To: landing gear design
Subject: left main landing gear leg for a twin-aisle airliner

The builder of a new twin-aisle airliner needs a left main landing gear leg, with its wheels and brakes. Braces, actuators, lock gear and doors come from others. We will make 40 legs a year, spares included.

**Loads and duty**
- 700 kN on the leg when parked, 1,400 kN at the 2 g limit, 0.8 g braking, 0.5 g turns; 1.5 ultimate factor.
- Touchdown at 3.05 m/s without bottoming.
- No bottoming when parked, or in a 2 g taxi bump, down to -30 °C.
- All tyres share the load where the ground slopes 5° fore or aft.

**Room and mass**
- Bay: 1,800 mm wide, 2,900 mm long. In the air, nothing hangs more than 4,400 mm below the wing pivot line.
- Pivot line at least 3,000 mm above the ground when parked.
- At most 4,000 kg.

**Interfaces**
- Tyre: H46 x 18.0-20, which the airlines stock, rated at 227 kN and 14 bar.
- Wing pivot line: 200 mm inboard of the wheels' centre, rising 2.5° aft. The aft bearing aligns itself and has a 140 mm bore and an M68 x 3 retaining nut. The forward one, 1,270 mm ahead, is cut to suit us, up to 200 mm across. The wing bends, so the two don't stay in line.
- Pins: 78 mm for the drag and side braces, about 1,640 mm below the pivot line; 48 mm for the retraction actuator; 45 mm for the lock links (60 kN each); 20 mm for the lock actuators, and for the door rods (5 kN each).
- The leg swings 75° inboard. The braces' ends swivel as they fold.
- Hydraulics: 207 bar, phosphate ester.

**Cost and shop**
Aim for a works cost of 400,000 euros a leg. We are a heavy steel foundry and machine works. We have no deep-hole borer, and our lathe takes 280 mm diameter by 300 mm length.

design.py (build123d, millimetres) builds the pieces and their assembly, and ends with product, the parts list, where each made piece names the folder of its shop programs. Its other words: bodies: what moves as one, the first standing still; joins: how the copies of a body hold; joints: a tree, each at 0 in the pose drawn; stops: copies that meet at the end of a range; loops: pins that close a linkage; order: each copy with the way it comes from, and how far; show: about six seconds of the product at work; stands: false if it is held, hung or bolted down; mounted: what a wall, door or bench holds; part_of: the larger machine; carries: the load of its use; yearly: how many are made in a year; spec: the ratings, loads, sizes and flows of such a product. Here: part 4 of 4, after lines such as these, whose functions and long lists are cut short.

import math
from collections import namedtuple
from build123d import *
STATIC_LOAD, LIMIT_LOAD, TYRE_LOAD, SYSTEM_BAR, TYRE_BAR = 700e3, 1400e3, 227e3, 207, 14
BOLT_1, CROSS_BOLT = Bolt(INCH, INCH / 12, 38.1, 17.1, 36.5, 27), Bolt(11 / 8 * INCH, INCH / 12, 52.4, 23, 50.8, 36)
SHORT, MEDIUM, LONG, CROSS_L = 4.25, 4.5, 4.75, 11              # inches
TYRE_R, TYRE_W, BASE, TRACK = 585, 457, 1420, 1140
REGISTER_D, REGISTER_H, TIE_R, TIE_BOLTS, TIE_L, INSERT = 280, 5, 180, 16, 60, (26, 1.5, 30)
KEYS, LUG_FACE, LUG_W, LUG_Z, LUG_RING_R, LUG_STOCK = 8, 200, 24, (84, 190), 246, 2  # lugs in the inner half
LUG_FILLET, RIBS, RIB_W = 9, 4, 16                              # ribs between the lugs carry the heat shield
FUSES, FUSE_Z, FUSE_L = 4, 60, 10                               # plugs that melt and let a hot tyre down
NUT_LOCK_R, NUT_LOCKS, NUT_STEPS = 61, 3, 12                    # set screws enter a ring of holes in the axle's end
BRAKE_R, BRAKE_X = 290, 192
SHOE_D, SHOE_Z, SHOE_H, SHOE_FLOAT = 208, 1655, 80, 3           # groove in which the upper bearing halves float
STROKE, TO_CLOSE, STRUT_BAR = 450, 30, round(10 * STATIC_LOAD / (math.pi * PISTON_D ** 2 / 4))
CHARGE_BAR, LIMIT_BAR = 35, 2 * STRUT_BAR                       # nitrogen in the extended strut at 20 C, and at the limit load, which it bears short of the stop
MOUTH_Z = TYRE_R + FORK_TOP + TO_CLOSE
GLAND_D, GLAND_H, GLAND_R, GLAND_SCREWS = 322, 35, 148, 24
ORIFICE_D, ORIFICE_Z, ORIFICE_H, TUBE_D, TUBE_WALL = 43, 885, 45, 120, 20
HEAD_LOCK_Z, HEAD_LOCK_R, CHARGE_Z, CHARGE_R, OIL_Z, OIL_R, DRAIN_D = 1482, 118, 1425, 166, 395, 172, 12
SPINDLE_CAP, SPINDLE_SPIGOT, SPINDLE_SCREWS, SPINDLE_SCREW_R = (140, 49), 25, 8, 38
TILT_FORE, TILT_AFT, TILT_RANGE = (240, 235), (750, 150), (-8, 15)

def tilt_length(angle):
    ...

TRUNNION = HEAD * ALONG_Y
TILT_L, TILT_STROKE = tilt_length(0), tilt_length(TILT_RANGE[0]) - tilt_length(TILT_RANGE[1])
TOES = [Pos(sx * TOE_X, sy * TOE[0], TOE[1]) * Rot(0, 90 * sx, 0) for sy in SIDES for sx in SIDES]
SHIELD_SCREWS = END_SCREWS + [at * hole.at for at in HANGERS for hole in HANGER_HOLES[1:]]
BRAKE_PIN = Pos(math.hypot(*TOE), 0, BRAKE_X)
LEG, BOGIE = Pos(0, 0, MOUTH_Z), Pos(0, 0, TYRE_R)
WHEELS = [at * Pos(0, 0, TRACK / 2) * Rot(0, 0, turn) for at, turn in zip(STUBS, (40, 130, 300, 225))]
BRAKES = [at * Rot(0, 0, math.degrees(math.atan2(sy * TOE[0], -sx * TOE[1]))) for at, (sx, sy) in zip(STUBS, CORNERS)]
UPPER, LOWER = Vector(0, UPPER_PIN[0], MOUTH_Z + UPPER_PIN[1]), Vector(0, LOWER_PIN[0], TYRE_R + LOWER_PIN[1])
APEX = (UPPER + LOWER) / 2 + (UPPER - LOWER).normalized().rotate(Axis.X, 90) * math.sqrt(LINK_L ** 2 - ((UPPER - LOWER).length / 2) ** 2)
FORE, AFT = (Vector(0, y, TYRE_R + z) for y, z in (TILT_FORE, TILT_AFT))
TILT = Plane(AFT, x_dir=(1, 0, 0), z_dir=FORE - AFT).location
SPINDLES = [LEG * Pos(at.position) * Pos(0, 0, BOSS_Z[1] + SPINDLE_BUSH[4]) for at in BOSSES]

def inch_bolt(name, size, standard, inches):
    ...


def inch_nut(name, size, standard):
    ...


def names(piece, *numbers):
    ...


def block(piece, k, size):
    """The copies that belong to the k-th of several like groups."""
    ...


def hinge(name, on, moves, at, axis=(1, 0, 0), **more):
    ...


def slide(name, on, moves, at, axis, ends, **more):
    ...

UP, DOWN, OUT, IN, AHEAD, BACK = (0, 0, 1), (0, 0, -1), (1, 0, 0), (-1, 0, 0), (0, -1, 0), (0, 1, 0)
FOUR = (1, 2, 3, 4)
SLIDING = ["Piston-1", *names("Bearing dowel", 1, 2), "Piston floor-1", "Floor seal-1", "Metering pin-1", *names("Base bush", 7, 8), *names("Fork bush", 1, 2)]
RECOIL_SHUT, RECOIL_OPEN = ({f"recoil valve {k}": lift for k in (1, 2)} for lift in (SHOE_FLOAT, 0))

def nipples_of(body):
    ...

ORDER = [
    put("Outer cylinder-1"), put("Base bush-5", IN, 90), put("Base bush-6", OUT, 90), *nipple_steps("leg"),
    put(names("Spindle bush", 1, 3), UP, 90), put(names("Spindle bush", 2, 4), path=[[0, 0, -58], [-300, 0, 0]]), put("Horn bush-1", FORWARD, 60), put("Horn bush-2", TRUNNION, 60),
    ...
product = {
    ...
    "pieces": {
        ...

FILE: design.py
        **inch_bolt("Cross bolt", CROSS_BOLT, "1.375-12", CROSS_L), **inch_nut("Cross bolt nut", CROSS_BOLT, "1.375-12"),

        **{n: {"bought": size} for n, size in {
            "Cap lock bolt": "ISO4017 M16x55", "Toe bolt": "ISO4017 M20x35", "Door bracket bolt": "ISO4017 M24x80", "Axle lock bolt": "ISO4017 M16x90", "Shield bolt": "ISO4017 M8x16",
            "Spindle screw": "ISO4762 M16x55", "Gland screw": "ISO4762 M12x45", "Hub cap screw": "ISO4762 M5x16", "Key screw": "ISO7380 M8x25", "Heat shield screw": "ISO7380 M6x12",
            "Bulkhead screw": "ISO4026 M16x40", "Nut lock screw": "ISO4026 M10x40", "Bearing dowel": "ISO2338 10x30",
            "Base tie rod": "ROD M12x480", "Pivot tie rod": "ROD M20x480", "Hanger stud": "ROD M10x45",
            "Base nut": "ISO7040 M12", "Pivot nut": "ISO7040 M20", "Hanger nut": "ISO7040 M10"}.items()}},
    "bodies": {
        "wing": ["Spherical race-1"],
        "leg": ["Outer cylinder-1", "Bearing housing-1", "Retaining ring-1", "Retaining cap-1", *names("Cap lock bolt", 1, 2), "Trunnion pin-1", "Trunnion stud-1", "Stud pin-1", "Cross bolt-1", "Cross bolt nut-1",
                *names("Actuator fitting", 1, 2), "Door fitting-1", "Door bracket-1", "Door collar-1", "Door bracket bolt-1", *names("Spindle bush", *FOUR), *names("Horn bush", 1, 2),
                *[n for piece in ("Downlock socket", "Large bolt", "Large nut", "Bulkhead screw", "Base cap", "Base nut") for n in names(piece, 1, 2)],
                "Small bolt-1", "Door fitting bolt-1", *names("Small nut", 1, 4), *names("Middle bolt", 1, 2, 3), "Aft fitting bolt-1", *names("Middle nut", *FOUR),
                "Bulkhead-1", "Bulkhead seal-1", "Orifice tube-1", "Orifice plate-1", "Piston ring-1", *names("Charging valve", 5, 6), *names("Base bush", 5, 6), *nipples_of("leg"), *nipples_of("housing"),
                "Gland ring-1", "Scraper-1", *block("Gland screw", 1, GLAND_SCREWS), "Seal carrier-1", "Dynamic seal-1", "Static seal-1", "Lower bearing-1", "Spacer tube-1", "Base pin-1", "Base tie rod-1"],
        **{f"{side.lower()} spindle": [f"{side} spindle-1", f"Eye bush-{k}", f"Spindle cap-{k}", *block("Spindle screw", k, SPINDLE_SCREWS)] for k, side in ((1, "Drag"), (2, "Side"))},
        "piston": [*SLIDING, *nipples_of("piston"), "Base pin-2", "Base tie rod-2", *names("Base cap", 3, 4), *names("Base nut", 3, 4),
                   "Pivot pin-1", "Pivot tie rod-1", *names("Pivot cap", 1, 2), *names("Pivot nut", 1, 2), "Small bolt-2", "Small nut-2", "Tilt sleeve-1",
                   *names("Toe pin", 1, 2), *names("Toe washer", *FOUR), *names("Toe bolt", *FOUR)],
        **{f"bearing half {k}": [f"Upper bearing half-{k}"] for k in (1, 2)},
        "upper link": ["Torsion link-1", *names("Base bush", 1, 2), "Apex bush-1", "Apex pin-1", "Apex spacer-1", "Apex washer-1", "Apex nut-1", *nipples_of("upper link")],
        "lower link": ["Torsion link-2", *names("Base bush", 3, 4), "Apex bush-2", *nipples_of("lower link")],
        "bogie": ["Bogie beam-1", "Shield-1", "Small bolt-3", "Small nut-3", "Tilt sleeve-2", *block("Nut lock screw", 1, 4 * NUT_LOCKS), *block("Shield bolt", 1, len(SHIELD_SCREWS)), *block("Bearing cone", 1, 8), *nipples_of("bogie"),
                  *[n for piece in ("Pivot bush", "Tow bush", "Axle", "End bracket", "Jack pad") for n in names(piece, 1, 2)],
                  *[n for piece in ("Axle plug", "Plug pin", "Axle lock bolt", "Hanger", "Hanger stud", "Hanger nut", "Brake sleeve", "Bearing spacer", "Axle nut") for n in names(piece, *FOUR)]],
        "tilt barrel": ["Tilt cap-1", "Tilt barrel-1", "Tilt cap seal-1", "Tilt rod seal-1"],
        "tilt rod": ["Tilt rod-1", "Tilt eye-1", "Tilt piston seal-1"],
        **{f"brake {k}": [f"Brake-{k}", f"Brake sensor-{k}", f"Rod pin-{k}"] for k in FOUR},
        **{f"rod {k}": [f"Brake rod-{k}", *block("Rod bush", k, 2), *nipples_of(f"rod {k}")] for k in FOUR},
        **{f"wheel {k}": [*[f"{piece}-{k}" for piece in ("Outer wheel half", "Inner wheel half", "Wheel seal", "Tyre", "Charging valve", "Brake rotor", "Hub cap", "Heat shield", "Relief plug")],
                          *[n for piece, count in (("Tie bolt", TIE_BOLTS), ("Tie insert", TIE_BOLTS), ("Drive key", KEYS), ("Key screw", KEYS), ("Heat shield screw", RIBS),
                                                   ("Bearing cup", 2), ("Hub cap screw", 3), ("Fusible plug", FUSES)) for n in block(piece, k, count)]] for k in FOUR}},
    "joins": [
        ["Trunnion stud-1", "Trunnion pin-1", "press"], ["Stud pin-1", "Trunnion pin-1", "press"], ["Spacer tube-1", "Lower bearing-1", "press"], ["Piston floor-1", "Piston-1", "press"],
        ["Piston ring-1", "Orifice plate-1", "snap"],           # it is spread over the plate's rim and springs into its groove
        ["Dynamic seal-1", "Seal carrier-1", "press"],
        ["Orifice tube-1", "Bulkhead-1", "weld"], ["Orifice tube-1", "Orifice plate-1", "weld"],   # TIG fillets all round, 6 mm throat
        *[[f"{bush}-{k}", host, "press"] for k in (1, 2) for bush, host in (("Pivot bush", "Bogie beam-1"), ("Fork bush", "Piston-1"), ("Tow bush", "Bogie beam-1"), ("Bearing dowel", "Piston-1"), ("Apex bush", f"Torsion link-{k}"),
                                                                                     ("Horn bush", "Outer cylinder-1"), ("Eye bush", ("Drag spindle-1", "Side spindle-1")[k - 1]))],
        *[[f"{piece}-{k}", host, "press"] for k in FOUR for piece, host in (
            ("Spindle bush", "Outer cylinder-1"), ("Base bush", f"Torsion link-{(k + 1) // 2}"), ("Axle plug", f"Axle-{(k + 1) // 2}"), ("Plug pin", f"Axle-{(k + 1) // 2}"),
            ("Tyre", f"Outer wheel half-{k}"), ("Tyre", f"Inner wheel half-{k}"))],
        *[[f"Base bush-{n}", "Outer cylinder-1" if n < 7 else "Piston-1", "press"] for n in range(5, 9)],
        *[[bush, f"Brake rod-{k}", "press"] for k in FOUR for bush in block("Rod bush", k, 2)],
        *[[f"Bearing cup-{2 * k - n}", f"{half} wheel half-{k}", "press"] for k in FOUR for n, half in ((1, "Outer"), (0, "Inner"))]],

    "joints": [
        hinge("retract", "wing", "leg", (LEG * TRUNNION).position, TRUNNION.z_axis.direction, holds_by="load"),
        hinge("drag spindle", "leg", "drag spindle", SPINDLES[0].position, UP, range=[-60, 150], holds_by="load"),
        hinge("side spindle", "leg", "side spindle", SPINDLES[1].position, UP, range=[-150, 60], holds_by="load"),
        slide("strut", "leg", "piston", LEG.position, UP, [TO_CLOSE - STROKE, TO_CLOSE], holds_by="load", after=RECOIL_SHUT),
        *[slide(f"recoil valve {k}", "piston", f"bearing half {k}", (0, 0, TYRE_R + SHOE_Z), UP, [0, SHOE_FLOAT], holds_by="load") for k in (1, 2)],
        hinge("upper link", "leg", "upper link", UPPER), hinge("lower link", "piston", "lower link", LOWER),
        hinge("bogie", "piston", "bogie", BOGIE.position, range=list(TILT_RANGE), holds_by="load"),
        hinge("tilt barrel", "bogie", "tilt barrel", AFT),
        slide("tilt rod", "tilt barrel", "tilt rod", AFT, TILT.z_axis.direction, [tilt_length(a) - TILT_L for a in TILT_RANGE[::-1]]),
        *[hinge(f"wheel {k}", "bogie", f"wheel {k}", WHEELS[k - 1].position) for k in FOUR],
        *[hinge(f"brake {k}", "bogie", f"brake {k}", (BRAKES[k - 1] * Pos(0, 0, BRAKE_X)).position) for k in FOUR],
        *[hinge(f"rod {k}", "piston", f"rod {k}", (BOGIE * TOES[k - 1]).position) for k in FOUR]],

    "loops": [{"between": ["upper link", "lower link"], "at": list(APEX), "axis": list(OUT)}, {"between": ["tilt rod", "piston"], "at": list(FORE), "axis": list(OUT)},
              *[{"between": [f"rod {k}", f"brake {k}"], "at": list((BRAKES[k - 1] * BRAKE_PIN).position), "axis": list(OUT)} for k in FOUR]],
    "stops": [{"joint": "strut", "at": TO_CLOSE, "between": ["Piston-1", "Gland ring-1"]}, {"joint": "strut", "at": TO_CLOSE - STROKE, "between": ["Upper bearing half-1", "Spacer tube-1"]},
              {"joint": "bogie", "at": TILT_RANGE[0], "between": ["Tilt rod-1", "Tilt barrel-1"]}, {"joint": "bogie", "at": TILT_RANGE[1], "between": ["Tilt rod-1", "Tilt cap-1"]},
              *[{"joint": f"recoil valve {k}", "at": lift, "between": [f"Upper bearing half-{k}", "Piston-1"]} for k in (1, 2) for lift in (0, SHOE_FLOAT)]],
    "order": ORDER,
    "carries": [{"on": names("Axle", 1, 2), "newtons": LIMIT_LOAD, "way": list(UP)}],
    "spec": {"loads": [{"in": "Outer cylinder-1", "bar": LIMIT_BAR}, {"in": "Piston-1", "bar": LIMIT_BAR}, {"in": "Tilt barrel-1", "bar": SYSTEM_BAR}, {"in": "Outer wheel half-1", "bar": TYRE_BAR},
                       {"on": "Tyre-1", "newtons": TYRE_LOAD, "way": list(UP), "at": [-TRACK / 2, -BASE / 2, 0]}],  # and the same on the other three
             "flows": [{"of": "hydraulic oil", "bar": LIMIT_BAR, "in": [TUBE_D / 2, 0, MOUTH_Z + ORIFICE_Z - 20], "out": [TUBE_D, 0, MOUTH_Z + CHARGE_Z - 10], "bore": 10}],
             "size": [TRACK + TYRE_W, BASE + 2 * TYRE_R, None]},
    "show": [{"move": {**RECOIL_SHUT, **{f"wheel {k}": 360 for k in FOUR}}, "seconds": 1},
             {"move": {"strut": TO_CLOSE - STROKE, "bogie": TILT_RANGE[1], **{f"wheel {k}": 600 for k in FOUR}}, "seconds": 1.2},
             {"move": {"retract": 75, "drag spindle": 25, "side spindle": -25}, "seconds": 1.4},
             {"move": {"retract": 0, "drag spindle": 0, "side spindle": 0}, "seconds": 1.4},
             {"move": {"strut": 0, "bogie": 0, **RECOIL_OPEN, **{f"wheel {k}": 1080 for k in FOUR}}, "seconds": 1.2}],
}
